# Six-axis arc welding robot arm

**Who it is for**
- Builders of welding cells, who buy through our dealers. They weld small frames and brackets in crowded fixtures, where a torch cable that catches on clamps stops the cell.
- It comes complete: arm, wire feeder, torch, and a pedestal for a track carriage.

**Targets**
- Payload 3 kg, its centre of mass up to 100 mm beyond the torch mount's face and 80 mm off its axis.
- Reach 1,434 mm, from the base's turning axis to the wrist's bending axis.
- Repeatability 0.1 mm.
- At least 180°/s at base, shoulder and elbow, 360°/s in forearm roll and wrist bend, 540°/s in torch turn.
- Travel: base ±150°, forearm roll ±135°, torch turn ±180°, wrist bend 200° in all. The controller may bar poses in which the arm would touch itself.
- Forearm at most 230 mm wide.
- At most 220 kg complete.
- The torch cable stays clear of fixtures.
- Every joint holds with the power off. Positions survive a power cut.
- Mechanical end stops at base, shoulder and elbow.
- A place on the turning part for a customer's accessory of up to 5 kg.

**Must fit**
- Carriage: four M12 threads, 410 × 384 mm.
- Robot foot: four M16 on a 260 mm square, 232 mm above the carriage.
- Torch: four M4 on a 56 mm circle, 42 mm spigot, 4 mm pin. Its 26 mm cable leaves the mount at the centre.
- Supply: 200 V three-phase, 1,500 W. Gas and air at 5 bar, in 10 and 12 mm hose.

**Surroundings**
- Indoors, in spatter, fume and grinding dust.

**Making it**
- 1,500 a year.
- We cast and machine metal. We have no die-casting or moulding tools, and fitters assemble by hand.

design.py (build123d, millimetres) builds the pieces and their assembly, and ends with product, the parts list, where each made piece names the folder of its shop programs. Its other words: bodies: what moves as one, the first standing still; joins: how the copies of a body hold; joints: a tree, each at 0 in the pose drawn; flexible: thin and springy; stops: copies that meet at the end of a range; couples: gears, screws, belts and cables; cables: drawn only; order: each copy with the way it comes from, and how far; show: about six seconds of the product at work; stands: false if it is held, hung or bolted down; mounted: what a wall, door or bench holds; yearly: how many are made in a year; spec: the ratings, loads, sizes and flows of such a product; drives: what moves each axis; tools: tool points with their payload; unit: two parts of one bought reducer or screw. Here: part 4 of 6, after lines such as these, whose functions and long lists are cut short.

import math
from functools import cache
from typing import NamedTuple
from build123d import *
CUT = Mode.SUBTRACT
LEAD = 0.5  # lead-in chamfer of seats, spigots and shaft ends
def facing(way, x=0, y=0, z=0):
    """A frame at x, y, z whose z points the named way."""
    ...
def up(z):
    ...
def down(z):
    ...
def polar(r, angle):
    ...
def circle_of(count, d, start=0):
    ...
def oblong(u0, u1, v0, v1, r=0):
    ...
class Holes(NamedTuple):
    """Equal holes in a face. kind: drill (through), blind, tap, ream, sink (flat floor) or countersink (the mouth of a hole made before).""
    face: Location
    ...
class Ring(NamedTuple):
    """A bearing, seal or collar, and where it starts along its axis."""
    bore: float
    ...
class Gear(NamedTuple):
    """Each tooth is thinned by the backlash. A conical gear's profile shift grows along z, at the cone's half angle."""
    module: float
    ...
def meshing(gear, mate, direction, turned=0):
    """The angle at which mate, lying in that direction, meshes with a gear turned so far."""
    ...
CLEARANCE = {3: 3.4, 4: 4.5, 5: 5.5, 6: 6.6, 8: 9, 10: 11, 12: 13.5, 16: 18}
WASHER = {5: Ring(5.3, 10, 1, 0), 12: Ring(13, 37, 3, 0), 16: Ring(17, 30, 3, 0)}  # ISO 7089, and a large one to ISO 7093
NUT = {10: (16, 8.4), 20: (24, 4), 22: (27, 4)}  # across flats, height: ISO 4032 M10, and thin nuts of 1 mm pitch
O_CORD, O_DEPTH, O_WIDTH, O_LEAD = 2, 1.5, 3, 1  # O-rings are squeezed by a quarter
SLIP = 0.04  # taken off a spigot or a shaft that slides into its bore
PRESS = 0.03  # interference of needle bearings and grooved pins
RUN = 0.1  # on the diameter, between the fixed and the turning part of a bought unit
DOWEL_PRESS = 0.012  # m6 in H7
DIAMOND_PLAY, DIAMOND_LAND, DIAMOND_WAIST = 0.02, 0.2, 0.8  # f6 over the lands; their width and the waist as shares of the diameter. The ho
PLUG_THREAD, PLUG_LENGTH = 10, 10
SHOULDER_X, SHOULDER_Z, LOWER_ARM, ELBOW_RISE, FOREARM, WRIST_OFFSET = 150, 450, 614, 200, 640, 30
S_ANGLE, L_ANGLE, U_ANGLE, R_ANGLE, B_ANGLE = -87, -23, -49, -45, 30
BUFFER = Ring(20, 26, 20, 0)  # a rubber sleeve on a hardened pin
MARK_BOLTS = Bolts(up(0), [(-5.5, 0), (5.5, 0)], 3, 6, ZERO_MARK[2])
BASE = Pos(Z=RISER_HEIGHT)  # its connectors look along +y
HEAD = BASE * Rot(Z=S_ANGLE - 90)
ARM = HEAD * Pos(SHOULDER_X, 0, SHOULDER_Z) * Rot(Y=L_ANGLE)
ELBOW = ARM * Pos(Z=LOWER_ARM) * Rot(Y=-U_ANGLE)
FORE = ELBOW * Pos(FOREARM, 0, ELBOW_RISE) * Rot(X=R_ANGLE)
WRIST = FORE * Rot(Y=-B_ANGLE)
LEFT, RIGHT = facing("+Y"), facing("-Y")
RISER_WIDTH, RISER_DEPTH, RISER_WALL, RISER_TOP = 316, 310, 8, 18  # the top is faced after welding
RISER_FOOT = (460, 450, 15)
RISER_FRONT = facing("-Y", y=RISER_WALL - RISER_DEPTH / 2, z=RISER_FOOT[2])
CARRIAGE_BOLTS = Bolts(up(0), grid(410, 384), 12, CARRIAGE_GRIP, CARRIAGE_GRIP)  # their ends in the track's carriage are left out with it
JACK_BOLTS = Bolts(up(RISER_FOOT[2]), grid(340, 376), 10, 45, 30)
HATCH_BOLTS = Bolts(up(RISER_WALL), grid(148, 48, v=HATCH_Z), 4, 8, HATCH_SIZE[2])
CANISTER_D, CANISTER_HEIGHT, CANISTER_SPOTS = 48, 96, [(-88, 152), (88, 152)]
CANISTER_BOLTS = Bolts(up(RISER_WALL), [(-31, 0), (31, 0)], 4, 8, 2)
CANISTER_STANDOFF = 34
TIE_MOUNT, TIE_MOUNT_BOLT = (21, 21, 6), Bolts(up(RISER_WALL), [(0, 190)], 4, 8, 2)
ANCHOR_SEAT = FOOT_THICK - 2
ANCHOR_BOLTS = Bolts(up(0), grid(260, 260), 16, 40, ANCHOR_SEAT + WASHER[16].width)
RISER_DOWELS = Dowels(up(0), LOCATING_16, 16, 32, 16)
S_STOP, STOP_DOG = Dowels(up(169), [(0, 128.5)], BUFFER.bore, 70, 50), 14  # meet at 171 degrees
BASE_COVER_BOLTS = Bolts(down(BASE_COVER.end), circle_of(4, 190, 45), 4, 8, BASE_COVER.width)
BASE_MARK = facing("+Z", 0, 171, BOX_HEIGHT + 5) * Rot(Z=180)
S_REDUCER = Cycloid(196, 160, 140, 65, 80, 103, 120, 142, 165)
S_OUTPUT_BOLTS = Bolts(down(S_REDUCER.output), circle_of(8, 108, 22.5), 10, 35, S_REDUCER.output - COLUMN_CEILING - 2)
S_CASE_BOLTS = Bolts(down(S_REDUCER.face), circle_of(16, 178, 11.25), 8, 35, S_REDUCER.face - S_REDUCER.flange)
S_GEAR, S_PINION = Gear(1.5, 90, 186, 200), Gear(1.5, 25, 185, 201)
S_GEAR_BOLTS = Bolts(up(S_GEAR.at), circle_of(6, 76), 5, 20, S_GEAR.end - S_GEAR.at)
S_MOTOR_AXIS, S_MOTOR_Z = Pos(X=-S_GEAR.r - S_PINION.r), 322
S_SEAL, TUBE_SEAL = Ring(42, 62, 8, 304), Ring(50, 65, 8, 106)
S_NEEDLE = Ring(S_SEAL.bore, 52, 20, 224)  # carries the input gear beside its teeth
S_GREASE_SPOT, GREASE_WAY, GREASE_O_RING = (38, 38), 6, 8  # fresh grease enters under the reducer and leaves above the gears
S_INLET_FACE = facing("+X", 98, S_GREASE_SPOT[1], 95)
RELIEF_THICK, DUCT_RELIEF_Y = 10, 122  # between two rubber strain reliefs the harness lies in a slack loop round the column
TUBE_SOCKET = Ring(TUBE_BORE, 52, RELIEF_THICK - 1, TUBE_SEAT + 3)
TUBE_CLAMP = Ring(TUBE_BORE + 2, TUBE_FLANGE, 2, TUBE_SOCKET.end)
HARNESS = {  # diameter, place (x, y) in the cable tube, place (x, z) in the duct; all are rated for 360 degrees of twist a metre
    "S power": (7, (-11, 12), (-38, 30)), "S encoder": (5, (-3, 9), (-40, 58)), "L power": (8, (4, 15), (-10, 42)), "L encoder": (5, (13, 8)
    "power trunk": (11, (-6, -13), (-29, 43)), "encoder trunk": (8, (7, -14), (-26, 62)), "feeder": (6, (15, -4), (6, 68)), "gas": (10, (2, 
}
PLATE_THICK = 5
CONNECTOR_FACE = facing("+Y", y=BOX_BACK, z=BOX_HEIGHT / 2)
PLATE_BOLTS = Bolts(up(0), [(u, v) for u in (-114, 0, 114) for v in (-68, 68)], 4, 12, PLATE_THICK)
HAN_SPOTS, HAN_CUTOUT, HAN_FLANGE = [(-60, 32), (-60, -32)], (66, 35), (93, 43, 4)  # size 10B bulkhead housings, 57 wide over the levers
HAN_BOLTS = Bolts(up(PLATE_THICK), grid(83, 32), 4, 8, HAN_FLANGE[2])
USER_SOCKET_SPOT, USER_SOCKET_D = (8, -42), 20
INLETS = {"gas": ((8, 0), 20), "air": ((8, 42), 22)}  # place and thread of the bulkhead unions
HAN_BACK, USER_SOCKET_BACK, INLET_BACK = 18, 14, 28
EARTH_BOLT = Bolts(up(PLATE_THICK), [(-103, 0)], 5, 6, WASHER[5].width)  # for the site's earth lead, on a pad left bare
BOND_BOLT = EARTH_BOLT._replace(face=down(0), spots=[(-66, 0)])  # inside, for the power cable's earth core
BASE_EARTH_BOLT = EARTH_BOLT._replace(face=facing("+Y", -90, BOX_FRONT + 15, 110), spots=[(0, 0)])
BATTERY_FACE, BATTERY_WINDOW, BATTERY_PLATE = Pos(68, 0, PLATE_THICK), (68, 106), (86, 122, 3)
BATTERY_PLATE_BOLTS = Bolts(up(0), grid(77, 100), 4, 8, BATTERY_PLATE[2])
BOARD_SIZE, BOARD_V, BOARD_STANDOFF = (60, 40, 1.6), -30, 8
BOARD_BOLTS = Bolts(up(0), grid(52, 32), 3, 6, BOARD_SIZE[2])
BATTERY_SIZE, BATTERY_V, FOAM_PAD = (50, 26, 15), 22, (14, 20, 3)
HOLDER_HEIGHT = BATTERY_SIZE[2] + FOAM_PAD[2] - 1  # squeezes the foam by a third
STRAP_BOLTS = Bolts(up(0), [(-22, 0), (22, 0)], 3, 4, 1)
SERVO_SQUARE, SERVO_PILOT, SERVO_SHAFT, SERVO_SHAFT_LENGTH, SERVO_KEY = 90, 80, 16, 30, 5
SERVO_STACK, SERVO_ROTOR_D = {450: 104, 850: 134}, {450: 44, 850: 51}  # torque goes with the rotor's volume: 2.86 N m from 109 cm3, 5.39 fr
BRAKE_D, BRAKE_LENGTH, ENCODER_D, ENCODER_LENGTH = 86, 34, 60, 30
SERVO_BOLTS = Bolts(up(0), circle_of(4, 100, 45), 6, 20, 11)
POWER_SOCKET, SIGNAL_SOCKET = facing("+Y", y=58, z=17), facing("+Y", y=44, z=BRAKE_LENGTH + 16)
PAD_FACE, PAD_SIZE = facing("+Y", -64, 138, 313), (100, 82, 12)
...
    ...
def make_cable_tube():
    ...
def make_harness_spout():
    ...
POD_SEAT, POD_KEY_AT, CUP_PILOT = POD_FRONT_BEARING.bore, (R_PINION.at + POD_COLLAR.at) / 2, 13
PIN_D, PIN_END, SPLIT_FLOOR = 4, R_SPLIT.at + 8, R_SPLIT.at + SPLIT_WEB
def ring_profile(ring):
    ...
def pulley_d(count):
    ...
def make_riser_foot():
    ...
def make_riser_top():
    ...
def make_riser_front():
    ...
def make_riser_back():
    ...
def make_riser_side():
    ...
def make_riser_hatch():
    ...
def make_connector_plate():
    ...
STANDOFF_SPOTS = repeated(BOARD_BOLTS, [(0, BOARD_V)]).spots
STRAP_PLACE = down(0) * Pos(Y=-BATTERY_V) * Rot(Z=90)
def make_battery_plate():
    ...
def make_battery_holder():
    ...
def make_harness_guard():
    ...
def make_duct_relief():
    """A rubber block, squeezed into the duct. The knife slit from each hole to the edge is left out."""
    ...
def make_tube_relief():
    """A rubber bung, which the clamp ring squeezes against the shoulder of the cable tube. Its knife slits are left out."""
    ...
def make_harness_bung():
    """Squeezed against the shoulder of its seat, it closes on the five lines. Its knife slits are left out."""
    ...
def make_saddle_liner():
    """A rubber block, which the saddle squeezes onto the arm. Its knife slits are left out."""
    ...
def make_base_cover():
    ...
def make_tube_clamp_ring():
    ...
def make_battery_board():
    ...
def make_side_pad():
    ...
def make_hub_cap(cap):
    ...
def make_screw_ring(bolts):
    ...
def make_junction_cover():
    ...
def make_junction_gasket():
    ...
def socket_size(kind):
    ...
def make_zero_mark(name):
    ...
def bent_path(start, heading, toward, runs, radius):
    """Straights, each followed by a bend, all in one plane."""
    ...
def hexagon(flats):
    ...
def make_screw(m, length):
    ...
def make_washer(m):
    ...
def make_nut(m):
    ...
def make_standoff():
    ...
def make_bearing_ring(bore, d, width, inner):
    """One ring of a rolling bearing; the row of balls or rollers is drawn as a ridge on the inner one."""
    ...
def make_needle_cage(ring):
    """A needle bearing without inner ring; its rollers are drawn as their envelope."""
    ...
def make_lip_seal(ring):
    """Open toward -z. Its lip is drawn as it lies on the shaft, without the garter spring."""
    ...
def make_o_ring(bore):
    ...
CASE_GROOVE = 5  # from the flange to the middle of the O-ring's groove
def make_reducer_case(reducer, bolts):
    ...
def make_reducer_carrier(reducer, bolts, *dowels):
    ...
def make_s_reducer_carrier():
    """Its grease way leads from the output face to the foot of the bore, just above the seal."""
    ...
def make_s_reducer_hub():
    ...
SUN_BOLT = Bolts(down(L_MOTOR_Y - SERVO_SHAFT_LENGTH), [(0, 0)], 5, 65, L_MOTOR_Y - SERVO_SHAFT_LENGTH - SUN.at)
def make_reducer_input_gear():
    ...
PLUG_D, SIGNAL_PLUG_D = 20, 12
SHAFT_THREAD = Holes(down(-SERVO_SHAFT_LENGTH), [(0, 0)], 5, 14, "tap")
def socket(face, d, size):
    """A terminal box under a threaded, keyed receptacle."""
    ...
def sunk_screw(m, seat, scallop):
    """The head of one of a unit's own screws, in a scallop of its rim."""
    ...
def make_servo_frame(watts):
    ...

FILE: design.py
@cache
def make_servo_rotor(watts):
    stack, d, tip = SERVO_STACK[watts], SERVO_ROTOR_D[watts], -SERVO_SHAFT_LENGTH
    with BuildPart() as rotor:
        turned([(0, tip), (SERVO_SHAFT - 0.01, tip, LEAD), (SERVO_SHAFT - 0.01, -3), (20, -3), (20, 16), (d, 16), (d, stack - 16), (20, stack - 16), (20, stack + 22), (62, stack + 22), (62, stack + 26),
                (8, stack + 26), (8, stack + BRAKE_LENGTH + 8), (40, stack + BRAKE_LENGTH + 8), (40, stack + BRAKE_LENGTH + 10), (0, stack + BRAKE_LENGTH + 10)])
        prism(key_outline((SERVO_KEY, 20), tip + 14), 4, SERVO_SHAFT / 2 + 2, facing("+X"))
        machine({"end thread": SHAFT_THREAD})
    return rotor.part


@cache
def make_servo_brake():
    with BuildPart() as brake:
        prism(disc(BRAKE_D), 0, BRAKE_LENGTH, edge=(0, 4))
        socket(POWER_SOCKET, PLUG_D, 32)
        for spot in circle_of(4, BRAKE_D - 10, 45):
            sunk_screw(4, Pos(*spot, BRAKE_LENGTH - 9), 12)
        turned([(0, 0), (24, 0), (24, 21.8), (64, 21.8), (64, 26.2), (12, 26.2), (12, BRAKE_LENGTH), (0, BRAKE_LENGTH)], mode=CUT)
    return brake.part


@cache
def make_servo_encoder():
    with BuildPart() as encoder:
        prism(disc(ENCODER_D), BRAKE_LENGTH, BRAKE_LENGTH + ENCODER_LENGTH, edge=(0, 3))
        socket(SIGNAL_SOCKET, SIGNAL_PLUG_D, 24)
        for spot in circle_of(4, ENCODER_D - 6, 45):
            sunk_screw(3, Pos(*spot, BRAKE_LENGTH + 6), 8)
        prism(disc(44), BRAKE_LENGTH, BRAKE_LENGTH + 14, mode=CUT)
    return encoder.part


PLUG_OUTLET = 22


@cache
def make_angle_plug(d):
    """A keyed plug with a coupling nut; its cable leaves along -x."""
    with BuildPart() as plug:
        turned([(0, 6), (d, 6), (d, 0), (d + 7, 0, 1), (d + 7, 11, 1), (d + 2, 11), (d + 2, PLUG_OUTLET + d / 2, 3), (0, PLUG_OUTLET + d / 2)])
        prism(disc(d - 3), 0, d + 2, facing("-X", z=PLUG_OUTLET), edge=(0, 2))
    return plug.part


SMALL_SHAFT_THREAD = Holes(down(-SMALL_SHAFT_LENGTH), [(0, 0)], R_GENERATOR_BOLT.m, 6, "tap")


def receptacles(size):
    """A small motor's sockets; their latches look away from each other."""
    return {name: facing("+X", size[0] / 2 + 3, 0, size[1] - back) * Rot(Z=turn) for name, back, turn in (("Motor power plug", 27, 180), ("Motor encoder plug", 11, 0))}


def plug_nose(plug, tight=0):
    u, v = (plug.width + tight) / 2, plug.depth / 2
    return [(-u, -v), (u, -v), (u, v - 1.5), (u - 1.5, v), (-u, v)]


def small_rotor_span(size):
    return 12, size[1] - 40


@cache
def make_small_motor(size):
    square, length, pilot_d = size
    start, end = small_rotor_span(size)
    with BuildPart() as motor:
        prism(panel(square, square, 4), 0, length, edge=(0, 2))
        for z in (0.4 * length, 0.78 * length):
            prism(Face(panel(square + 2, square + 2).outer_wire(), [panel(square - 1.5, square - 1.5, 4).outer_wire()]), z, z + 1, mode=CUT)
        prism(disc(pilot_d - 0.02), -2.5, 0)
        turned([(0, -2.5), (10 + RUN, -2.5), (10 + RUN, start - 0.05), (square / 2 + 1, start - 0.05), (square / 2 + 1, end + 0.05), (10 + RUN, end + 0.05), (10 + RUN, length - 8), (0, length - 8)], mode=CUT)
        if size == R_MOTOR_SIZE:
            for u, v in R_MOTOR_BOLTS.spots:
                prism(Pos(1.2 * u, 1.2 * v) * panel(21, 21, 5), R_MOTOR_BOLTS.grip, length, mode=CUT)
            machine({"flange holes": R_MOTOR_BOLTS._replace(face=up(0)).clear()})
        else:
            machine({"flange threads": WRIST_MOTOR_BOLTS.tapped().on(down(0))})
        prism(oblong(square / 2 - 2, square / 2 + 3, -10, 10), length - 34, length - 6)
        for name, face in receptacles(size).items():
            prism(plug_nose(PLUGS[name]), -PLUGS[name].nose, 0, face, mode=CUT)
    return motor.part


@cache
def make_small_rotor(size):
    start, end = small_rotor_span(size)
    with BuildPart() as rotor:
        turned([(0, -SMALL_SHAFT_LENGTH), (SMALL_SHAFT - 0.01, -SMALL_SHAFT_LENGTH, 0.3), (SMALL_SHAFT - 0.01, -2.5), (10, -2.5), (10, start), (size[0] / 2, start), (size[0] / 2, end), (10, end), (10, size[1] - 9), (0, size[1] - 9)])
        flat(-SMALL_SHAFT_LENGTH, -5)
        machine({"end thread": SMALL_SHAFT_THREAD})
    return rotor.part


def make_circular_spline(ring, bolts):
    return turned_piece(ring_profile(ring._replace(d=ring.d - 0.02)), {"holes": bolts.clear()})


def make_flexspline(ring, end, bolts, **cuts):
    d = ring.bore - RUN
    return turned_piece([(d - 1.4, ring.at), (d, ring.at), (d, ring.end), (d - 0.4, ring.end), (d - 0.4, end, 0.4), (CUP_PILOT, end, 0.3), (CUP_PILOT, end - bolts.grip), (31, end - bolts.grip), (33, end - 0.6), (d - 1.4, end - 0.6)], {"holes": bolts.clear(), **cuts})


R_GENERATOR_HUB = Ring(SMALL_SHAFT, R_MOTOR_SEAL.bore, R_SPLINE.at - R_MOTOR_SEAL.at + 1, R_MOTOR_SEAL.at - 1)
B_GENERATOR_THREAD = B_DRAW_BOLT.tapped(B_SHAFT_END - B_GENERATOR_HUB.at)


def make_wave_generator(ring, hub, bore_span, hole):
    """Its elliptical cam and thin bearing are drawn as one disc."""
    d = ring.bore - 2 * RUN - 1.4
    with BuildPart() as generator:
        prism(disc(d), ring.at, ring.end - 0.5)
        turned([(0, hub.at), (hub.d, hub.at, LEAD), (hub.d, hub.end), (0, hub.end)])
        flatted_bore(*bore_span)
        machine({"end screw": hole})
    return generator.part


def make_bevel_gear(count, mate, front, back):
    """A module 1 straight bevel gear, its cone's apex at the origin and its hub toward +z."""
    cone = math.atan2(count, mate)
    distance = count / 2 / math.sin(cone)
    toe = 1 - BEVEL_FACE / distance

    def on_back_cone(height, side=0, shrink=1):
        return Vector(count / 2 + height * math.cos(cone), side, mate / 2 - height * math.sin(cone)) * shrink

    spur = Gear(1, count / math.cos(cone), 0, BEVEL_FACE, BEVEL_BACKLASH)  # the back cone, unrolled
    flank = [(u - spur.r, v) for h in (-1.5, -0.7, -0.35, 0, 0.35, 0.65, 0.95) for u, v in [polar(spur.r + h, half_tooth(spur, spur.r + h))]]
    section = [(h, -w) for h, w in flank] + flank[::-1]
    tooth = Solid.make_loft([Wire.make_polygon([on_back_cone(h, w, s) for h, w in section]) for s in (toe + 0.005, 0.995)], True)
    heel, tip = on_back_cone(-1.25), on_back_cone(-1.25, shrink=toe)
    rim, half = on_back_cone(-3), math.sqrt(SMALL_SHAFT ** 2 - BEVEL_FLATS ** 2) / 2
    with BuildPart() as gear:
        turned([(0, front), (2 * tip.X - 1, front), (2 * tip.X, tip.Z), (2 * heel.X, heel.Z), (2 * rim.X, rim.Z), (14.5, rim.Z), (14.5, back), (0, back)])
        with PolarLocations(0, count):
            add(tooth)
        prism(closed([[(way * BEVEL_FLATS / 2, way * half), (0, way * SMALL_SHAFT / 2), (-way * BEVEL_FLATS / 2, way * half)] for way in (1, -1)]), 0, back, mode=CUT)
        turned([(0, back - 0.4), (SMALL_SHAFT, back - 0.4), (SMALL_SHAFT + 0.8, back), (0, back)], mode=CUT)
    return gear.part


def make_belt(pulleys, motor):
    """A closed belt; its teeth are drawn on the free spans only."""
    circles = [(*motor, pulley_d(pulleys[0]) / 2), (0, 0, pulley_d(pulleys[1]) / 2)]
    inside = []
    for a, b in (circles, circles[::-1]):
        before, angle = tangent_angle(b, a), tangent_angle(a, b)
        out = Vector(polar(1, angle))
        start, end = Vector(*a[:2]) + out * a[2], Vector(*b[:2]) + out * b[2]
        inside.append([Vector(*a[:2]) + polar(a[2], before + (angle - before) % 360 * t) for t in (0, 0.5, 1)])
        along = (end - start).normalized()
        for k in range(3, int((end - start).length / BELT_PITCH) - 2):
            inside += [[start + along * (k * BELT_PITCH + s) - out * h] for s, h in ((-1.4, 0), (-0.7, 1.7), (0.7, 1.7), (1.4, 0))]
    with BuildPart() as belt:
        prism(Face(wrapped(circles, -BELT_BACK).outer_wire(), [closed(inside).outer_wire()]), BELT_AT, BELT_AT + BELT_WIDTH)
    return belt.part


@cache
def make_backlash_spring():
    """A tension spring along x, with an eye round each pin; its coils are drawn as a tube."""
    bore, half = SPRING_D - 2 * SPRING_WIRE, SPRING_BODY / 2
    eye = (SPRING_SPAN + PIN_D - bore) / 2
    with BuildPart() as spring:
        turned([(bore, -half), (SPRING_D, -half, LEAD), (SPRING_D, half, LEAD), (bore, half)], facing("+X"))
        for way in (1, -1):
            prism(disc(SPRING_D, way * eye), -SPRING_WIRE / 2, SPRING_WIRE / 2)
            prism(oblong(half - 1, eye, bore / 2 + 0.2, SPRING_D / 2 - 0.2), -0.8, 0.8, Rot(Z=90 - 90 * way))
            prism(disc(bore, way * eye), -SPRING_WIRE, SPRING_WIRE, mode=CUT)
    return spring.part


@cache
def make_grease_plug(m=PLUG_THREAD, length=PLUG_LENGTH):
    with BuildPart() as plug:
        turned([(0, -length), (m, -length, 0.6), (m, 0), (m + 4, 0), (m + 4, 3, LEAD), (0, 3)])
        prism(hexagon(m / 2), -2, 3, mode=CUT)
    return plug.part


def make_union(name):
    hose = HARNESS[name][0]
    with BuildPart() as union:
        prism(hexagon(19), 0, 7)
        turned([(0, -8), (UNION_THREAD, -8, 0.6), (UNION_THREAD, 0), (hose + 6, 0), (hose + 6, UNION_HEIGHT, 1), (0, UNION_HEIGHT)])
        turned([(0, -8), (7, -8), (7, 4), (hose, 4), (hose, UNION_HEIGHT), (0, UNION_HEIGHT)], mode=CUT)
    return union.part


def make_bulkhead_union(name):
    hose, m = HARNESS[name][0], INLETS[name][1]
    with BuildPart() as union:
        prism(hexagon(NUT[m][0]), 0, 5)
        turned([(0, -INLET_BACK), (m, -INLET_BACK, 0.6), (m, 0), (hose + 7, 0), (hose + 7, 14, 1), (0, 14)])
        turned([(0, -INLET_BACK), (hose, -INLET_BACK), (hose, -9), (hose - 3, -9), (hose - 3, -5), (hose, -5), (hose, 14), (0, 14)], mode=CUT)
    return union.part


LUG_LENGTH = 16


def make_earth_lug():
    """A crimped ring terminal; its lead leaves along -x."""
    bore, d, thick, _ = WASHER[5]
    with BuildPart() as lug:
        prism(wrapped([(0, 0, d / 2), (-9, 0, 2)]), 0, thick)
        prism(disc(4.6), 8, LUG_LENGTH, facing("-X", z=2.5))
        prism(disc(bore), 0, thick, mode=CUT)
    return lug.part


def make_lifting_eye():
    """DIN 580 M10."""
    with BuildPart() as eye:
        turned([(0, -17), (EYE_THREAD, -17, 0.6), (EYE_THREAD, 0), (25, 0), (25, 3), (17, 9), (0, 9)])
        with Locations(facing("+Y", z=25)):
            Torus(18, 5)
    return eye.part


@cache
def make_stop_buffer():
    return turned_piece([(BUFFER.bore - 0.4, 0), (BUFFER.d, 0), (BUFFER.d, BUFFER.width, 1), (BUFFER.bore - 0.4, BUFFER.width)])


@cache
def make_dowel(d, length):
    return turned_piece([(0, 0), (d + DOWEL_PRESS, 0, LEAD), (d + DOWEL_PRESS, length, LEAD), (0, length)])


def make_diamond_pin(pins):
    """Its shank ends just under the face. The head is relieved along x, and bears on two lands."""
    d, shank, length = pins.diamond, pins.depth - LEAD, pins.length
    land, head = DIAMOND_LAND * d / 2, d - DIAMOND_PLAY
    with BuildPart() as pin:
        turned([(0, 0), (pins.d + DOWEL_PRESS, 0, LEAD), (pins.d + DOWEL_PRESS, shank), (head, shank), (head, length, LEAD), (0, length)])
        for angle in (0, 180):
            prism([(land, -d / 2), (d, -d / 2), (d, d / 2), (land, d / 2), (DIAMOND_WAIST * d / 2, 0)], shank, length, Rot(Z=angle), mode=CUT)
    return pin.part


@cache
def make_shim(bore, d, thick):
    return flat_piece(disc(d), thick, windows=[disc(bore + 0.05)])


@cache
def make_insulating_bush():
    bore, d, collar, _ = INSULATING_BUSH
    return turned_piece([(bore, -BRACKET_THICK - 2), (d, -BRACKET_THICK - 2, 0.3), (d, 0), (d + 5, 0), (d + 5, collar), (bore, collar)])


def make_bulkhead_connector(kind):
    """The power insert has pins and the encoder insert sockets, and their coding pins stand at opposite ends: neither cable fits the other's place."""
    with BuildPart() as housing:
        prism(panel(*HAN_FLANGE[:2], 4), 0, HAN_FLANGE[2])
        prism(panel(73, 43, 4), 0, 28)
        prism(panel(HAN_CUTOUT[0] - 2, HAN_CUTOUT[1] - 1, 2), -HAN_BACK, 0)
        prism(panel(65, 36, 2), 12, 28, mode=CUT)
        if kind == "encoder":
            prism(panel(54, 31, 2), 12, 26)
        for spot in [(u, v) for u in range(-24, 25, 8) for v in (-12.5, -7.5, -2.5, 2.5, 7.5, 12.5)]:
            prism(disc(2, *spot), 12, 26, mode=Mode.ADD if kind == "power" else CUT)
        for v in (-13.5, 13.5):
            prism(disc(3.5, 29.5 if kind == "power" else -29.5, v), 12, 28)
        for u in (-20, 20):
            across(disc(6, u, 20), -24, 24)
        machine({"flange holes": HAN_BOLTS._replace(face=up(0)).clear()})
    return housing.part


def make_user_socket():
    return turned_piece([(0, -USER_SOCKET_BACK), (USER_SOCKET_D, -USER_SOCKET_BACK, LEAD), (USER_SOCKET_D, 0), (27, 0), (27, 3), (23, 3), (23, 16), (19, 16), (19, 6), (0, 6)])


def make_foam_pad():
    return flat_piece(panel(*FOAM_PAD[:2]), FOAM_PAD[2])


def make_battery():
    with BuildPart() as pack:
        prism(oblong(-BATTERY_SIZE[1] / 2, BATTERY_SIZE[1] / 2, 0, BATTERY_SIZE[2], 6), -BATTERY_SIZE[0] / 2, BATTERY_SIZE[0] / 2, RIGHT)
    return pack.part


@cache
def make_saddle():
    half, height, t = SADDLE_ROOM[0] / 2, SADDLE_ROOM[1], SADDLE_BOLTS.grip
    foot = SADDLE_BOLTS.spots[1][0] + 6
    with BuildPart() as saddle:
        across([(-foot, 0), (foot, 0), (foot, t), (half + t, t), (half + t, height + t, 9), (-half - t, height + t, 9), (-half - t, t), (-foot, t)], -8, 8)
        across([(-half, 0), (half, 0), (half, height, 6), (-half, height, 6)], -8, 8, mode=CUT)
        machine({"holes": SADDLE_BOLTS.clear()})
    return saddle.part


def make_wrist_socket(kind):
    """A panel socket with a sprung catch at each end."""
    plug, (width, depth) = PLUGS[f"Wrist {kind} plug"], socket_size(kind)
    catch = [(-0.5, -SOCKET_BACK), (0.9, -SOCKET_BACK), (SOCKET_CATCH + 0.6, -SOCKET_BOLTS.grip), (SOCKET_CATCH, -SOCKET_BOLTS.grip), (SOCKET_CATCH, -0.5), (1, -0.5), (1, -3), (0.3, 2 - SOCKET_BACK), (-0.5, 2 - SOCKET_BACK)]
    with BuildPart() as housing:
        prism(panel(width, depth), -SOCKET_BACK, 0)
        prism(panel(width + 7, depth + 2, 1), 0, SOCKET_FLANGE)
        for side in (1, -1):
            across([(side * (width / 2 + u), z) for u, z in catch], -2, 2)
        prism(plug_nose(plug), SOCKET_FLANGE - plug.nose, SOCKET_FLANGE, mode=CUT)
    return housing.part

def make_grommet(bore, hole, wall, lip=6):
    waist = hole + 0.8  # squeezed in its hole
    return turned_piece([(bore, 2, 1), (hole + lip, 2), (hole + lip, 0), (waist, 0), (waist, -wall), (hole + 4, -wall), (hole, -wall - 3), (bore, -wall - 3, 1)])


@cache
def make_lead_plug(name):
    """Its lead leaves at its back, or at its side where room is short."""
    size = PLUGS[name]
    with BuildPart() as plug:
        prism(panel(size.width + 2, size.depth + 2, 1), 0, size.height, edge=(0, 0.8))
        prism(oblong(-2, 2, 0, size.depth / 2 + 2), 0, size.height - 1)
        prism(plug_nose(size, PRESS), -size.nose, 0)
    return plug.part


def make_feeder_plug():
    bore, d, _, at = FEEDER_PLUG
    return turned_piece([(0, 0), (bore, 0), (bore, at), (d, at, 1), (d, 3, 1), (d - 3, 3), (d - 3, FEEDER_PLUG.end - 8), (9, FEEDER_PLUG.end), (0, FEEDER_PLUG.end)])


def make_guide_bush():
    (bore, d, _, at), (length, width, thick) = GUIDE_BUSH, BUSH_CATCH
    collar, tip = R_BACK - BACK_COVER_BOLTS.grip, R_BACK + BUSH_PLAY
    root, barb = d / 2 - BUSH_PLAY, d / 2 + BUSH_BARB
    with BuildPart() as bush:
        turned([(bore, at, LEAD), (d + 8, at), (d + 8, collar), (d, collar), (d, GUIDE_BUSH.end, LEAD), (bore, GUIDE_BUSH.end, LEAD)])
        for angle in (60, 180, 300):
            prism(oblong(0, d, -width / 2 - 1, width / 2 + 1), collar, tip + length, Rot(Z=angle), mode=CUT)
            prism([(root - thick, tip + length), (root, tip + length), (barb, tip), (barb - thick, tip)], -width / 2, width / 2, Rot(Z=angle) * RIGHT)
    return bush.part


@cache
def make_lead_tie():
    """A cable tie round the guide tube and the four leads under it."""
    bundle = [(0, 0, GUIDE_TUBE.d / 2), *[(*spot, WRIST_LEAD_D / 2) for spot in TIED_SPOTS]]
    with BuildPart() as tie:
        prism(wrapped(bundle, -1.3), -2.4, 2.4)
        prism(oblong(-3, 3, 0, GUIDE_TUBE.d / 2 + 5.5, 1), -4, 4)
        prism(wrapped(bundle), -4, 4, mode=CUT)
    return tie.part


@cache
def make_lubricator():
    """A track lubricator in its clip, which is screwed on beside it; y is upward."""
    top = CANISTER_HEIGHT / 2
    with BuildPart() as can:
        turned([(0, -top - 8), (10, -top - 8), (10, -top), (CANISTER_D, -top, 3), (CANISTER_D, -6), (CANISTER_D + 3, -6), (CANISTER_D + 3, 6), (CANISTER_D, 6), (CANISTER_D, top, 3),
                (13, top), (13, top + 16), (9, top + 16), (9, top + 30), (15, top + 30, 1), (15, top + 38, 1), (12, top + 38), (12, top + 52), (0, top + 52)], facing("+Y", z=CANISTER_STANDOFF))
        prism(panel(16, 12), 0, CANISTER_STANDOFF)
        prism(panel(72, 12, 3), 0, CANISTER_BOLTS.grip)
        machine({"holes": CANISTER_BOLTS._replace(face=up(0)).clear()})
    return can.part


def make_tie_mount():
    """A screwed base with two bridges for a cable tie."""
    width, length, height = TIE_MOUNT
    with BuildPart() as mount:
        prism(panel(width, length, 2), 0, TIE_MOUNT_BOLT.grip)
        for v in (-6.5, 6.5):
            across(oblong(-5, 5, 0, height, 1), v - 1.5, v + 1.5)
        across(oblong(-2.6, 2.6, TIE_MOUNT_BOLT.grip, height - 2), -length, length, mode=CUT)
        Hole(CLEARANCE[TIE_MOUNT_BOLT.m] / 2)
    return mount.part


def make_wire_feeder():
    (back, front), (low, high) = FEEDER_X, FEEDER_Z
    with BuildPart() as feeder:
        prism(oblong(back, front, -FEEDER_HALF, FEEDER_HALF, 2), low, high)
        prism(oblong(back + 8, front - 5, -12, FEEDER_HALF), low + 10, high, mode=CUT)
        prism(oblong(back + 8, front - 5, -FEEDER_HALF, FEEDER_HALF), high - 2, high, mode=CUT)
        for x in FEED_ROLLS:
            for way in (1, -1):
                turned([(0, -12), (14, -12), (14, -8), (22, -8), (22, 8, 1), (10, 8), (10, 14), (0, 14)], WIRE_LINE * facing("+Y", x, 0, 11.5 * way))
        drive = WIRE_LINE * facing("+Y", sum(FEED_ROLLS) / 2, 0, -33)
        turned([(0, -12), (44, -12), (44, 4, 1), (16, 4), (16, 12), (0, 12)], drive)
        prism(disc(62), -72, -FEEDER_HALF, drive, edge=(4, 0))
        turned([(0, front - 2), (38, front - 2), (38, R_BACK - 12, 2), (32, R_BACK - 12), (32, R_BACK - 4), (0, R_BACK - 4)], R_AXIS)
        prism(disc(24), 0, COUPLING_STUD.end, WIRE_PORT)
        prism(disc(COUPLING_STUD.d), COUPLING_STUD.at - 2, COUPLING_STUD.end, WIRE_PORT, mode=CUT)
        for y, z, d in FEEDER_PORTS:
            prism(disc(d, y, z), back - FEEDER_PORT_LENGTH, back, facing("+X"))
        across(oblong(*VALVE_X, *VALVE_Z, 2), VALVE_Y, -FEEDER_HALF)
        for face in UNION_FACES.values():
            prism(disc(UNION_THREAD), -11, 0, face, mode=CUT)
        machine({"bracket threads": FEEDER_BOLTS.tapped(), "cover threads": FEEDER_COVER_BOLTS.tapped()})
    return feeder.part


def make_conduit_coupling():
    return turned_piece([(0, COUPLING_STUD.at), (COUPLING_STUD.d, COUPLING_STUD.at), (COUPLING_STUD.d, 28), (19, 28), (19, 38), (12, 38), (12, 48), (22, 48), (22, 62), (17, 62), (17, COUPLING_END, 1), (0, COUPLING_END)])


def make_feeder_cover():
    (back, front), (low, high) = FEEDER_X, FEEDER_Z
    with BuildPart() as cover:
        prism([(-FEEDER_HALF, high), (-FEEDER_HALF, high - 2), (FEEDER_HALF - 2, high - 2, 3), (FEEDER_HALF - 2, low + 10), (FEEDER_HALF, low + 10), (FEEDER_HALF, high, 5)], back + 8, front - 5, facing("+X"))
        machine({"holes": FEEDER_COVER_BOLTS.clear()})
    return cover.part


def make_torch_insulator():
    """The torch's insulating flange: its screws and its dowel touch no other metal of the torch."""
    return turned_piece([(30, INSULATOR_END), (67, INSULATOR_END), (67, FLANGE_Z, 1), (T_BORE - SLIP, FLANGE_Z), (T_BORE - SLIP, FLANGE_Z + 4, LEAD), (30, FLANGE_Z + 4)],
                        {"holes": TOOL_BOLTS.clear(), "counterbores": TOOL_BOLTS.sunk(FLANGE_Z - INSULATOR_END), "dowel": TOOL_DOWEL.mate()._replace(d=TOOL_DOWEL.d + 0.02)})


def make_torch_mount():
    shoulder = INSULATOR_END - 4
    return turned_piece([(0, TORCH_MOUNT_END), (30, TORCH_MOUNT_END), (52, shoulder - 12), (56, shoulder - 10), (56, shoulder - 4), (62, shoulder - 4), (67, INSULATOR_END), (0, INSULATOR_END)], {"counterbores": TOOL_BOLTS.sunk(60)})


TORCH_PATH = bent_path((0, 0, TORCH_MOUNT_END), (0, 0, -1), (0, 1, 0), [(TORCH_STRAIGHT, TORCH_BEND), (TORCH_TAIL, 0)], TORCH_BEND_R)
NOZZLE_FRAME = Plane(TORCH_PATH @ 1, z_dir=TORCH_PATH % 1).location


def make_torch_neck():
    with BuildPart() as neck:
        sweep(Pos(Z=TORCH_MOUNT_END) * disc(14), TORCH_PATH)
        turned([(0, TORCH_MOUNT_END), (29, TORCH_MOUNT_END), (28, TORCH_MOUNT_END - 18), (17, TORCH_MOUNT_END - 34), (0, TORCH_MOUNT_END - 34)])
    return neck.part


def make_gas_nozzle():
    return turned_piece([(0, 0), (18, 0, 1), (18, 12), (17, 12), (17, NOZZLE - 18), (12, NOZZLE), (10, NOZZLE), (13, NOZZLE - 20), (6, NOZZLE - 20), (4, NOZZLE), (1.2, NOZZLE), (1.2, NOZZLE + 12), (0, NOZZLE + 12)])


# ---- Where the pieces stand
L_HUB, L_OUT, U_HUB, U_OUT = HEAD * L_AXIS, ARM * LEFT, ELBOW * LEFT, ARM * Pos(Z=LOWER_ARM) * LEFT
S_ROTOR = HEAD * S_MOTOR_AXIS * Rot(Z=meshing(S_GEAR, S_PINION, 180))
SERVOS = [(HEAD * S_MOTOR_AXIS * Pos(Z=S_MOTOR_Z), 450, "head"), (L_HUB * Pos(Z=L_MOTOR_Y), 850, "head"), (U_HUB * Pos(Z=U_MOTOR_Y), 450, "elbow")]
BRAKES = [at * Pos(Z=SERVO_STACK[watts]) for at, watts, _ in SERVOS]
POWER_PLUGS, SIGNAL_PLUGS = ([at * face * Rot(Z=turn) for at, turn in zip(BRAKES, (-35, 0, -150))] for face in (POWER_SOCKET, SIGNAL_SOCKET))
R_HUB, POD = ELBOW * R_AXIS, ELBOW * POD_AXIS
R_OUT, PINION = R_HUB * Rot(Z=R_ANGLE), POD * Rot(Z=PINION_TURN)
R_MOTOR, R_BASE_PORT = POD * down(R_MOTOR_X) * Rot(Z=90), POD * Rot(Z=MOTOR_BASE_TURN) * MOTOR_BASE_PLUG
SPRINGS = [PINION * Pos(0, way * SPRING_OFFSET, R_SPLIT.at + SPRING_D / 2 + 0.5) for way in (1, -1)]
B_HUB, B_OUT, T_SIDE, T_PIVOT = FORE * RIGHT, WRIST * RIGHT, FORE * LEFT, WRIST * LEFT
WRIST_DRIVES = [FORE * B_MOTOR_AXIS * Rot(Z=180), FORE * T_MOTOR_AXIS]
WRIST_MOTORS = [at * down(MOTOR_PLATE_AT) for at in WRIST_DRIVES]
TOOL = WRIST * T_AXIS
TRANSFER_TURN = meshing(T_GEAR, T_PINION, math.degrees(math.atan2(TRANSFER_Y, -WRIST_OFFSET)))
TRANSFER = WRIST * TRANSFER_AXIS * Rot(Z=TRANSFER_TURN)
T_INPUT = T_PIVOT * Rot(Z=90 + 180 / BEVEL_TEETH[0] + (TRANSFER_TURN - 90) * BEVEL_TEETH[1] / BEVEL_TEETH[0])
PANEL = BASE * CONNECTOR_FACE
BATTERY_BAY = PANEL * BATTERY_FACE
EARTH_LUGS = [PANEL * BOND_BOLT.face * Pos(*BOND_BOLT.spots[0]), BASE * BASE_EARTH_BOLT.face * Rot(Z=-90), ARM * ARM_EARTH_BOLT.face * Rot(Z=-45)]
BOARD = BATTERY_BAY * Pos(Y=BOARD_V) * down(BATTERY_PLATE[2] - BOARD_STANDOFF)
L_CAP_FACE, U_CAP_FACE = (ARM * facing("-Y", 0, ARM_OUTER, z) for z in (0, LOWER_ARM))
PLUG_PLACES = [*(L_HUB * Pos(*spot, L_MOTOR_Y) for spot in L_PLUGS), HEAD * S_PLUG_FACE, ELBOW * U_PLUG_FACE, ELBOW * POD_PLUG_FACE, HEAD * S_VENT_FACE, U_OUT * HUB_SEAT, ELBOW * R_VENT_FACE,
               L_OUT * HUB_SEAT, BASE * S_INLET_FACE, ELBOW * LOCK_PORT]
# Name: body, place and copy. The pairs face each other when S, L and R are at zero.
ZERO_MARKS = {"Base": ("base", BASE * BASE_MARK, "Zero mark-1"), "Skirt": ("head", HEAD * SKIRT_MARK, "Zero mark-2"),
              "Head": ("head", HEAD * HEAD_MARK, "L pointer-1"), "Arm": ("lower arm", ARM * ARM_MARK, "Zero mark-3"),
              "Cap": ("elbow", R_HUB * R_CAP_MARK, "Zero mark-4"), "Roll": ("forearm", R_OUT * R_MARK, "R pointer-1")}
BUNGS = {"head": HEAD * GUSSET_BUNG, "elbow": ELBOW * HARNESS_INLET * down(RELIEF_THICK - TUBE_SOCKET.width)}
SADDLES = [ARM * GUARD_FACE * Pos(*spot) for spot in SADDLE_SPOTS]
WRIST_SOCKETS = {kind: ELBOW * SOCKET_BOLTS.face * Pos(*spot, SOCKET_BOLTS.grip) for kind, spot in SOCKET_SPOTS.items()}
SMALL_MOTORS = {"R motor": ("elbow", R_MOTOR, R_MOTOR_SIZE), "B motor": ("forearm", WRIST_MOTORS[0], WRIST_MOTOR_SIZE), "T motor": ("forearm", WRIST_MOTORS[1], WRIST_MOTOR_SIZE)}
# Name, then for each copy what it is plugged into: its body and place.
LEAD_PLUGS = {name: {host: (body, at * receptacles(size)[name]) for host, (body, at, size) in SMALL_MOTORS.items()} for name in receptacles(R_MOTOR_SIZE)}
LEAD_PLUGS |= {f"Wrist {kind} plug": {f"Wrist {kind} socket": ("elbow", at * Pos(Z=SOCKET_FLANGE))} for kind, at in WRIST_SOCKETS.items()}

# Name: catalogue name, then for each copy its axis, its ring, and the bodies of outer and inner ring.
BEARINGS = {
    "R bearing": ("crossed roller bearing", [(R_HUB, R_BEARING, "elbow", "forearm")]),
    "Pinion back bearing": ("ball bearing 6906", [(POD, POD_BACK_BEARING, "elbow", "R pinion")]),
    "Pinion front bearing": ("ball bearing 6905", [(POD, POD_FRONT_BEARING, "elbow", "R pinion")]),
    "Wrist bearing": ("sealed ball bearing 6812", [(B_HUB, B_BEARING, "wrist", "forearm")]),
    "T bearing": ("angular contact ball bearing 71812 AC, matched pair DB with light preload", [(TOOL, ring, "wrist", "flange") for ring in T_BEARINGS]),
    "B input bearing": ("sealed ball bearing 6902", [(B_HUB, ring, "forearm", "B input") for ring in B_INPUT_BEARINGS]),
    "T pivot bearing": ("sealed ball bearing 6811", [(T_SIDE, T_PIVOT_BEARING, "forearm", "wrist")]),
    "T input bearing": ("sealed ball bearing 6804 C3", [(T_SIDE, T_INPUT_BEARING, "wrist", "T input")]),
    "T input needle bearing": ("sealed needle bearing NA4902-2RS C3", [(T_SIDE, T_INPUT_NEEDLE, "wrist", "T input")]),
    "Transfer bearing": ("ball bearing 6901", [(TRANSFER, TRANSFER_BEARING, "wrist", "T transfer")]),
    "Transfer needle bearing": ("needle bearing NA4901 C3", [(TRANSFER, TRANSFER_NEEDLE, "wrist", "T transfer")]),
}

# Name: body, frame, ring, and the piece it is pressed into. Each lip looks toward its grease.
SEALS = {
    "S motor seal": ("head", HEAD * S_MOTOR_AXIS, S_SEAL, "Turning head"),
    "Cable tube seal": ("base", BASE, TUBE_SEAL, "S reducer carrier"),
    "L motor seal": ("head", L_HUB, L_SEAL, "Turning head"),
    "U motor seal": ("elbow", U_HUB, L_SEAL, "Elbow casing"),
    "R front seal": ("elbow", R_HUB, R_FRONT_SEAL, "R cap"),
    "R back seal": ("elbow", R_HUB, R_BACK_SEAL, "Elbow casing"),
    "R motor seal": ("elbow", POD, R_MOTOR_SEAL, "R motor base"),
    "T upper seal": ("wrist", TOOL, T_UPPER_SEAL, "Wrist body"),
    "T lower seal": ("wrist", TOOL, T_LOWER_SEAL, "T housing"),
}
GREASE_ABOVE = ("Cable tube seal", "R back seal", "R motor seal", "T lower seal")

# Name: body, frame, pins, and the piece they are pressed into. All are hardened; a diamond pin is pressed in with its relief toward the axis.
DOWELS = {
    "Riser dowel": ("base", BASE, RISER_DOWELS, "Riser top"),
    "S stop pin": ("base", BASE, S_STOP, "Base"),
    "L stop pin": ("head", HEAD, L_STOP, "Turning head"),
    "U stop pin": ("elbow", ELBOW, U_STOPS, "Elbow casing"),
    "L dowel": ("lower arm", L_OUT, L_DOWEL, "Lower arm"),
    "U dowel": ("lower arm", U_OUT, U_DOWEL, "Lower arm"),
    "Forearm dowel": ("forearm", R_OUT, FOREARM_DOWEL, "R shaft"),
    "B cup dowel": ("forearm", B_HUB, B_CUP_DOWELS, "B pivot"),
    "B pivot dowel": ("forearm", B_HUB, B_PIVOT_DOWEL, "B pivot"),
    "Flange dowel": ("flange", TOOL, FLANGE_DOWEL, "T output shaft"),
    "Tool dowel": ("flange", TOOL, TOOL_DOWEL, "Tool flange"),
}

# Name: body, place, bore. Each lies between the grease and the screw holes of its joint.
# The plugs, the side covers and the other flat joints of the grease rooms are closed with liquid gasket
O_RINGS = {
    "S output O-ring": ("base", BASE * up(S_REDUCER.output + O_DEPTH / 2), S_REDUCER.o_ring),
    "S grease O-ring": ("base", BASE * Pos(*S_GREASE_SPOT, S_REDUCER.output + O_DEPTH / 2), GREASE_O_RING),
    "L output O-ring": ("lower arm", L_OUT * up(L_REDUCER.output + O_DEPTH / 2), L_REDUCER.o_ring),
    "U output O-ring": ("lower arm", U_OUT * up(U_REDUCER.output + O_DEPTH / 2), U_REDUCER.o_ring),
    "S case O-ring": ("head", HEAD * up(S_REDUCER.face + CASE_GROOVE), S_REDUCER.spigot - 2 * O_DEPTH),
    "L case O-ring": ("head", L_HUB * up(L_REDUCER.face + CASE_GROOVE), L_REDUCER.spigot - 2 * O_DEPTH),
    "U case O-ring": ("elbow", U_HUB * up(U_REDUCER.face + CASE_GROOVE), U_REDUCER.spigot - 2 * O_DEPTH),
    "R base O-ring": ("elbow", POD * up(R_BACK - O_DEPTH / 2), R_SPLINE.d),
}

# Name: body, frame, joint. All are ISO 4762, class 12.9 at the reducers; those in the drives go in with thread locker.
SCREWS = {
    "Jack screw": ("base", Location(), JACK_BOLTS),
    "Carriage bolt": ("base", Location(), CARRIAGE_BOLTS),
    "Tie mount screw": ("base", RISER_FRONT, TIE_MOUNT_BOLT),
    "Hatch screw": ("base", RISER_FRONT, HATCH_BOLTS),
    "Lubricator screw": ("base", RISER_FRONT, repeated(CANISTER_BOLTS, CANISTER_SPOTS)),
    "Anchor bolt": ("base", BASE, ANCHOR_BOLTS),
    "Base cover screw": ("base", BASE, BASE_COVER_BOLTS),
    "Connector plate screw": ("base", PANEL, PLATE_BOLTS),
    "Connector screw": ("base", PANEL, repeated(HAN_BOLTS, HAN_SPOTS)),
    "Earth screw": ("base", PANEL, EARTH_BOLT),
    "Earth lug screw": ("base", PANEL, BOND_BOLT),
    "Base earth screw": ("base", BASE, BASE_EARTH_BOLT),
    "Battery plate screw": ("base", BATTERY_BAY, BATTERY_PLATE_BOLTS),
    "Board screw": ("base", BOARD, BOARD_BOLTS),
    "Holder screw": ("base", BATTERY_BAY * STRAP_PLACE, STRAP_BOLTS),
    "S output screw": ("base", BASE, S_OUTPUT_BOLTS),
    "S case screw": ("head", HEAD, S_CASE_BOLTS),
    "S gear screw": ("S centre gear", HEAD, S_GEAR_BOLTS),
    "S input screw": ("S rotor", S_ROTOR, S_PINION_BOLT),
    "S motor screw": ("head", SERVOS[0][0], SERVO_BOLTS),
    "Tube screw": ("head", HEAD, TUBE_BOLTS),
    "Gusset screw": ("head", HEAD, GUSSET_BOLTS),
    "Pad screw": ("head", HEAD * PAD_FACE, PAD_BOLTS),
    "Pad spare screw": ("head", HEAD * PAD_FACE, PAD_SPARE_BOLTS),
    "L case screw": ("head", L_HUB, L_CASE_BOLTS),
    "L motor screw": ("head", SERVOS[1][0], SERVO_BOLTS),
    "L input screw": ("L rotor", L_HUB, SUN_BOLT),
    "L output screw": ("lower arm", L_OUT, L_OUTPUT_BOLTS),
    "U output screw": ("lower arm", U_OUT, U_OUTPUT_BOLTS),
    "L cap screw": ("lower arm", L_CAP_FACE, cap_bolts(L_CAP)),
    "U cap screw": ("lower arm", U_CAP_FACE, cap_bolts(U_CAP)),
    "Guard screw": ("lower arm", ARM * GUARD_FACE, GUARD_BOLTS),
    "Saddle screw": ("lower arm", ARM * GUARD_FACE, repeated(SADDLE_BOLTS, SADDLE_SPOTS)),
    "Arm earth screw": ("lower arm", ARM, ARM_EARTH_BOLT),
    "U case screw": ("elbow", U_HUB, U_CASE_BOLTS),
    "U motor screw": ("elbow", SERVOS[2][0], SERVO_BOLTS),
    "U input screw": ("U rotor", U_HUB, SUN_BOLT),
    "Junction cover screw": ("elbow", ELBOW, JUNCTION_BOLTS),

    "Socket plate screw": ("elbow", ELBOW, SOCKET_BOLTS),
    "Spout screw": ("elbow", ELBOW * HARNESS_INLET, SPOUT_BOLTS),
    "Back cover screw": ("elbow", R_HUB, BACK_COVER_BOLTS),
    "R cap screw": ("elbow", R_HUB, R_CAP_BOLTS),
    "R spline screw": ("elbow", POD, R_SPLINE_BOLTS),
    "R base screw": ("elbow", POD, R_BASE_BOLTS),
    "R motor screw": ("elbow", POD, R_MOTOR_BOLTS),
    "R generator screw": ("R rotor", POD, R_GENERATOR_BOLT),
    "R cup screw": ("R pinion", PINION, R_CUP_BOLTS),
    "R draw screw": ("R pinion", PINION, POD_DRAW_BOLT),
    "Bracket screw": ("elbow", ELBOW, BRACKET_BOLTS),
    "Feeder screw": ("elbow", ELBOW, FEEDER_BOLTS),
    "Feeder cover screw": ("elbow", ELBOW, FEEDER_COVER_BOLTS),
    "Rod screw": ("elbow", ELBOW * ROD_FACE, ROD_BOLTS),
    "R gear screw": ("forearm", R_OUT, R_GEAR_BOLTS),
    "Forearm screw": ("forearm", R_OUT, FOREARM_BOLTS),
    "Top cover screw": ("forearm", FORE * TOP_COVER_FACE, TOP_COVER_BOLTS),
    "Strip screw": ("forearm", FORE * TOP_COVER_FACE, STRIP_BOLTS),
    "Left cover screw": ("forearm", T_SIDE, COVER_BOLTS[1]),
    "Right cover screw": ("forearm", B_HUB, COVER_BOLTS[-1]),
    "B plate screw": ("forearm", WRIST_DRIVES[0], MOTOR_PLATE_BOLTS),
    "T plate screw": ("forearm", WRIST_DRIVES[1], MOTOR_PLATE_BOLTS),
    "B motor screw": ("forearm", WRIST_DRIVES[0] * up(MOTOR_PLATE_AT), WRIST_MOTOR_BOLTS),
    "T motor screw": ("forearm", WRIST_DRIVES[1] * up(MOTOR_PLATE_AT), WRIST_MOTOR_BOLTS),
    "B housing screw": ("forearm", B_HUB, B_HOUSING_BOLTS),
    "B cup screw": ("forearm", B_HUB, B_CUP_BOLTS),
    "Retainer screw": ("forearm", T_SIDE, RETAINER_BOLTS),
    "B pulley screw": ("B input", B_HUB, B_DRAW_BOLT),
    "T pulley screw": ("T input", T_INPUT, END_BOLT),
    "B motor flange screw": ("B rotor", WRIST_DRIVES[0], MOTOR_END_BOLT),
    "T motor flange screw": ("T rotor", WRIST_DRIVES[1], MOTOR_END_BOLT),
    "Bevel pinion screw": ("T input", T_INPUT, BEVEL_PINION_BOLT),
    "Bevel screw": ("T transfer", TRANSFER, BEVEL_BOLT),
    "B spline screw": ("wrist", B_OUT, B_SPLINE_BOLTS),
    "T pivot screw": ("wrist", T_PIVOT, T_PIVOT_BOLTS),
    "Wrist lid screw": ("wrist", WRIST * TRANSFER_AXIS, WRIST_LID_BOLTS),
    "T housing screw": ("wrist", TOOL, NOSE_BOLTS),
    "Flange screw": ("flange", TOOL, FLANGE_BOLTS),
    "Torch screw": ("flange", TOOL, TOOL_BOLTS),
    "Blanking screw": ("head", L_HUB, BLANKING_BOLTS),
    **{f"{name} mark screw": (body, at, MARK_BOLTS) for name, (body, at, _) in ZERO_MARKS.items()},
}


def screws(name):
    _, frame, b = SCREWS[name]
    return [frame * b.face * Pos(u, v, b.grip) * make_screw(b.m, b.length) for u, v in b.spots]


def rings(name, inner):
    return [frame * Pos(Z=ring.at) * make_bearing_ring(*ring[:3], inner) for frame, ring, _, _ in BEARINGS[name][1]]


def seal(name):
    _, frame, ring, _ = SEALS[name]
    return frame * (down(ring.end) if name in GREASE_ABOVE else up(ring.at)) * make_lip_seal(ring)


def dowels(name):
    _, frame, pins, _ = DOWELS[name]
    if pins.diamond:
        return [frame * pins.face * Pos(u, v, -pins.depth) * Rot(Z=math.degrees(math.atan2(v, u))) * make_diamond_pin(pins) for u, v in pins.spots]
    return [frame * pins.face * Pos(u, v, -pins.depth) * make_dowel(pins.d, pins.length) for u, v in pins.spots]


def buffers(axis):
    _, frame, pins, _ = DOWELS[f"{axis} stop pin"]
    return [frame * pins.face * Pos(*spot) * make_stop_buffer() for spot in pins.spots]


def lead_plugs(name):
    return [at * make_lead_plug(name) for _, at in LEAD_PLUGS[name].values()]


def o_ring(name):
    _, place, bore = O_RINGS[name]
    return place * make_o_ring(bore)


if __name__ == "__main__":
    assembly = Compound(children=[
        Location() * make_riser_foot(),  # Riser foot-1
        RISER_FRONT * make_riser_front(),  # Riser front-1
        Rot(Z=180) * RISER_FRONT * make_riser_back(),  # Riser back-1
        *[Rot(Z=a) * facing("+X", RISER_WIDTH / 2 - RISER_WALL, 0, RISER_FOOT[2]) * make_riser_side() for a in (0, 180)],  # Riser side
        BASE * Pos(Z=-RISER_TOP) * make_riser_top(),  # Riser top-1
        RISER_FRONT * up(RISER_WALL) * make_riser_hatch(),  # Riser hatch-1
        *[RISER_FRONT * Pos(*spot, RISER_WALL) * make_lubricator() for spot in CANISTER_SPOTS],  # Lubricator
        *[JACK_BOLTS.face * Pos(*spot) * make_nut(JACK_BOLTS.m) for spot in JACK_BOLTS.spots],  # Jack nut
        *[Pos(*spot, RISER_FOOT[2]) * make_washer(CARRIAGE_BOLTS.m) for spot in CARRIAGE_BOLTS.spots],  # Carriage washer
        RISER_FRONT * Pos(*TIE_MOUNT_BOLT.spots[0], RISER_WALL) * make_tie_mount(),  # Tie mount-1
        *[BASE * Pos(*spot, ANCHOR_SEAT) * make_washer(ANCHOR_BOLTS.m) for spot in ANCHOR_BOLTS.spots],  # Anchor washer

        BASE * make_base(),  # Base-1
        BASE * BASE_COVER_BOLTS.face * make_base_cover(),  # Base cover-1
        *buffers("S"),  # S stop buffer
        PANEL * make_connector_plate(),  # Connector plate-1
        PANEL * Pos(*HAN_SPOTS[0], PLATE_THICK) * make_bulkhead_connector("power"),  # Base power connector-1
        PANEL * Pos(*HAN_SPOTS[1], PLATE_THICK) * make_bulkhead_connector("encoder"),  # Base encoder connector-1
        PANEL * Pos(*USER_SOCKET_SPOT, PLATE_THICK) * make_user_socket(),  # User socket-1
        PANEL * Pos(*INLETS["gas"][0], PLATE_THICK) * make_bulkhead_union("gas"),  # Gas inlet-1
        PANEL * Pos(*INLETS["air"][0], PLATE_THICK) * make_bulkhead_union("air"),  # Air inlet-1
        *[PANEL * Pos(*spot) * down(0) * make_nut(m) for spot, m in ((USER_SOCKET_SPOT, USER_SOCKET_D), INLETS["gas"])],  # Panel nut
        PANEL * Pos(*INLETS["air"][0]) * down(0) * make_nut(INLETS["air"][1]),  # Air inlet nut-1
        PANEL * EARTH_BOLT.face * Pos(*EARTH_BOLT.spots[0]) * make_washer(EARTH_BOLT.m),  # Earth washer-1
        *[at * make_earth_lug() for at in EARTH_LUGS],  # Earth lug
        BATTERY_BAY * make_battery_plate(),  # Battery plate-1
        *[BATTERY_BAY * Pos(*spot) * down(BATTERY_PLATE[2]) * make_standoff() for spot in STANDOFF_SPOTS],  # Standoff
        BOARD * make_battery_board(),  # Battery board-1
        BATTERY_BAY * STRAP_PLACE * make_battery(),  # Battery-1
        BATTERY_BAY * STRAP_PLACE * make_battery_holder(),  # Battery holder-1
        BATTERY_BAY * STRAP_PLACE * down(HOLDER_HEIGHT) * make_foam_pad(),  # Foam pad-1
        BASE * facing("-Y", y=DUCT_RELIEF_Y + RELIEF_THICK) * make_duct_relief(),  # Duct strain relief-1
        BASE * make_s_reducer_carrier(),  # S reducer carrier-1
        HEAD * make_reducer_case(S_REDUCER, S_CASE_BOLTS),  # S reducer case-1
        HEAD * make_s_reducer_hub(),  # S reducer hub-1
        HEAD * make_s_centre_gear(),  # S centre gear-1
        S_ROTOR * make_s_input_gear(),  # S input gear-1
        HEAD * S_MOTOR_AXIS * make_needle_cage(S_NEEDLE),  # S input bearing-1

        HEAD * make_head(),  # Turning head-1
        HEAD * make_cable_tube(),  # Cable tube-1
        HEAD * up(TUBE_SOCKET.at) * make_tube_relief(),  # Tube strain relief-1
        *[HEAD * face * make_tube_clamp_ring() for face in (up(TUBE_CLAMP.at), GUSSET_WAY)],  # Tube clamp ring
        *[at * make_harness_bung() for at in BUNGS.values()],  # Harness bung
        *buffers("L"),  # L stop buffer
        HEAD * PAD_FACE * make_side_pad(),  # Side pad-1
        *[at * make_zero_mark("Zero mark") for _, at, copy in ZERO_MARKS.values() if copy.startswith("Zero mark")],  # Zero mark
        ZERO_MARKS["Head"][1] * make_zero_mark("L pointer"),  # L pointer-1
        ZERO_MARKS["Roll"][1] * make_zero_mark("R pointer"),  # R pointer-1
        *[HEAD * face * Rot(Z=turn) * make_lifting_eye() for face, turn in zip(EYE_FACES, EYE_TURNS)],  # Lifting eye
        SERVOS[0][0] * make_servo_frame(450),  # S motor-1
        SERVOS[1][0] * make_servo_frame(850),  # L motor-1
        SERVOS[2][0] * make_servo_frame(450),  # U motor-1
        S_ROTOR * Pos(Z=S_MOTOR_Z) * make_servo_rotor(450),  # S rotor-1
        SERVOS[1][0] * make_servo_rotor(850),  # L rotor-1
        SERVOS[2][0] * make_servo_rotor(450),  # U rotor-1
        BRAKES[0] * make_servo_brake(),  # S brake-1
        BRAKES[1] * make_servo_brake(),  # L brake-1
        BRAKES[2] * make_servo_brake(),  # U brake-1
        BRAKES[0] * make_servo_encoder(),  # S encoder-1
        BRAKES[1] * make_servo_encoder(),  # L encoder-1
        BRAKES[2] * make_servo_encoder(),  # U encoder-1
        *[at * make_angle_plug(PLUG_D) for at in POWER_PLUGS],  # Power plug
        *[at * make_angle_plug(SIGNAL_PLUG_D) for at in SIGNAL_PLUGS],  # Encoder plug
        *[at * make_grease_plug() for at in PLUG_PLACES],  # Grease plug
        L_HUB * make_reducer_case(L_REDUCER, L_CASE_BOLTS),  # L reducer case-1
        L_OUT * make_reducer_carrier(L_REDUCER, L_OUTPUT_BOLTS, L_DOWEL),  # L reducer carrier-1
        L_HUB * make_reducer_input_gear(),  # L input gear-1

        ARM * make_lower_arm(),  # Lower arm-1
        L_OUT * HUB_SEAT * make_screw_ring(L_OUTPUT_BOLTS),  # L screw ring-1
        U_OUT * HUB_SEAT * make_screw_ring(U_OUTPUT_BOLTS),  # U screw ring-1
        L_CAP_FACE * make_hub_cap(L_CAP),  # L hub cap-1
        U_CAP_FACE * make_hub_cap(U_CAP),  # U hub cap-1
        ARM * GUARD_FACE * make_harness_guard(),  # Harness guard-1
        *[at * make_saddle() for at in SADDLES],  # Harness saddle
        *[at * facing("-Y", y=RELIEF_THICK / 2) * make_saddle_liner() for at in SADDLES],  # Saddle liner
        U_HUB * make_reducer_case(U_REDUCER, U_CASE_BOLTS),  # U reducer case-1
        U_OUT * make_reducer_carrier(U_REDUCER, U_OUTPUT_BOLTS, U_DOWEL),  # U reducer carrier-1
        U_HUB * make_reducer_input_gear(),  # U input gear-1

        ELBOW * make_elbow_casing(),  # Elbow casing-1
        ELBOW * JUNCTION_BOLTS.face * make_junction_cover(),  # Junction cover-1
        ELBOW * facing("-Y", y=JUNCTION_FACE - REBATE_DEPTH + GASKET_THICK) * make_junction_gasket(),  # Junction gasket-1
        ELBOW * HARNESS_INLET * make_harness_spout(),  # Harness spout-1
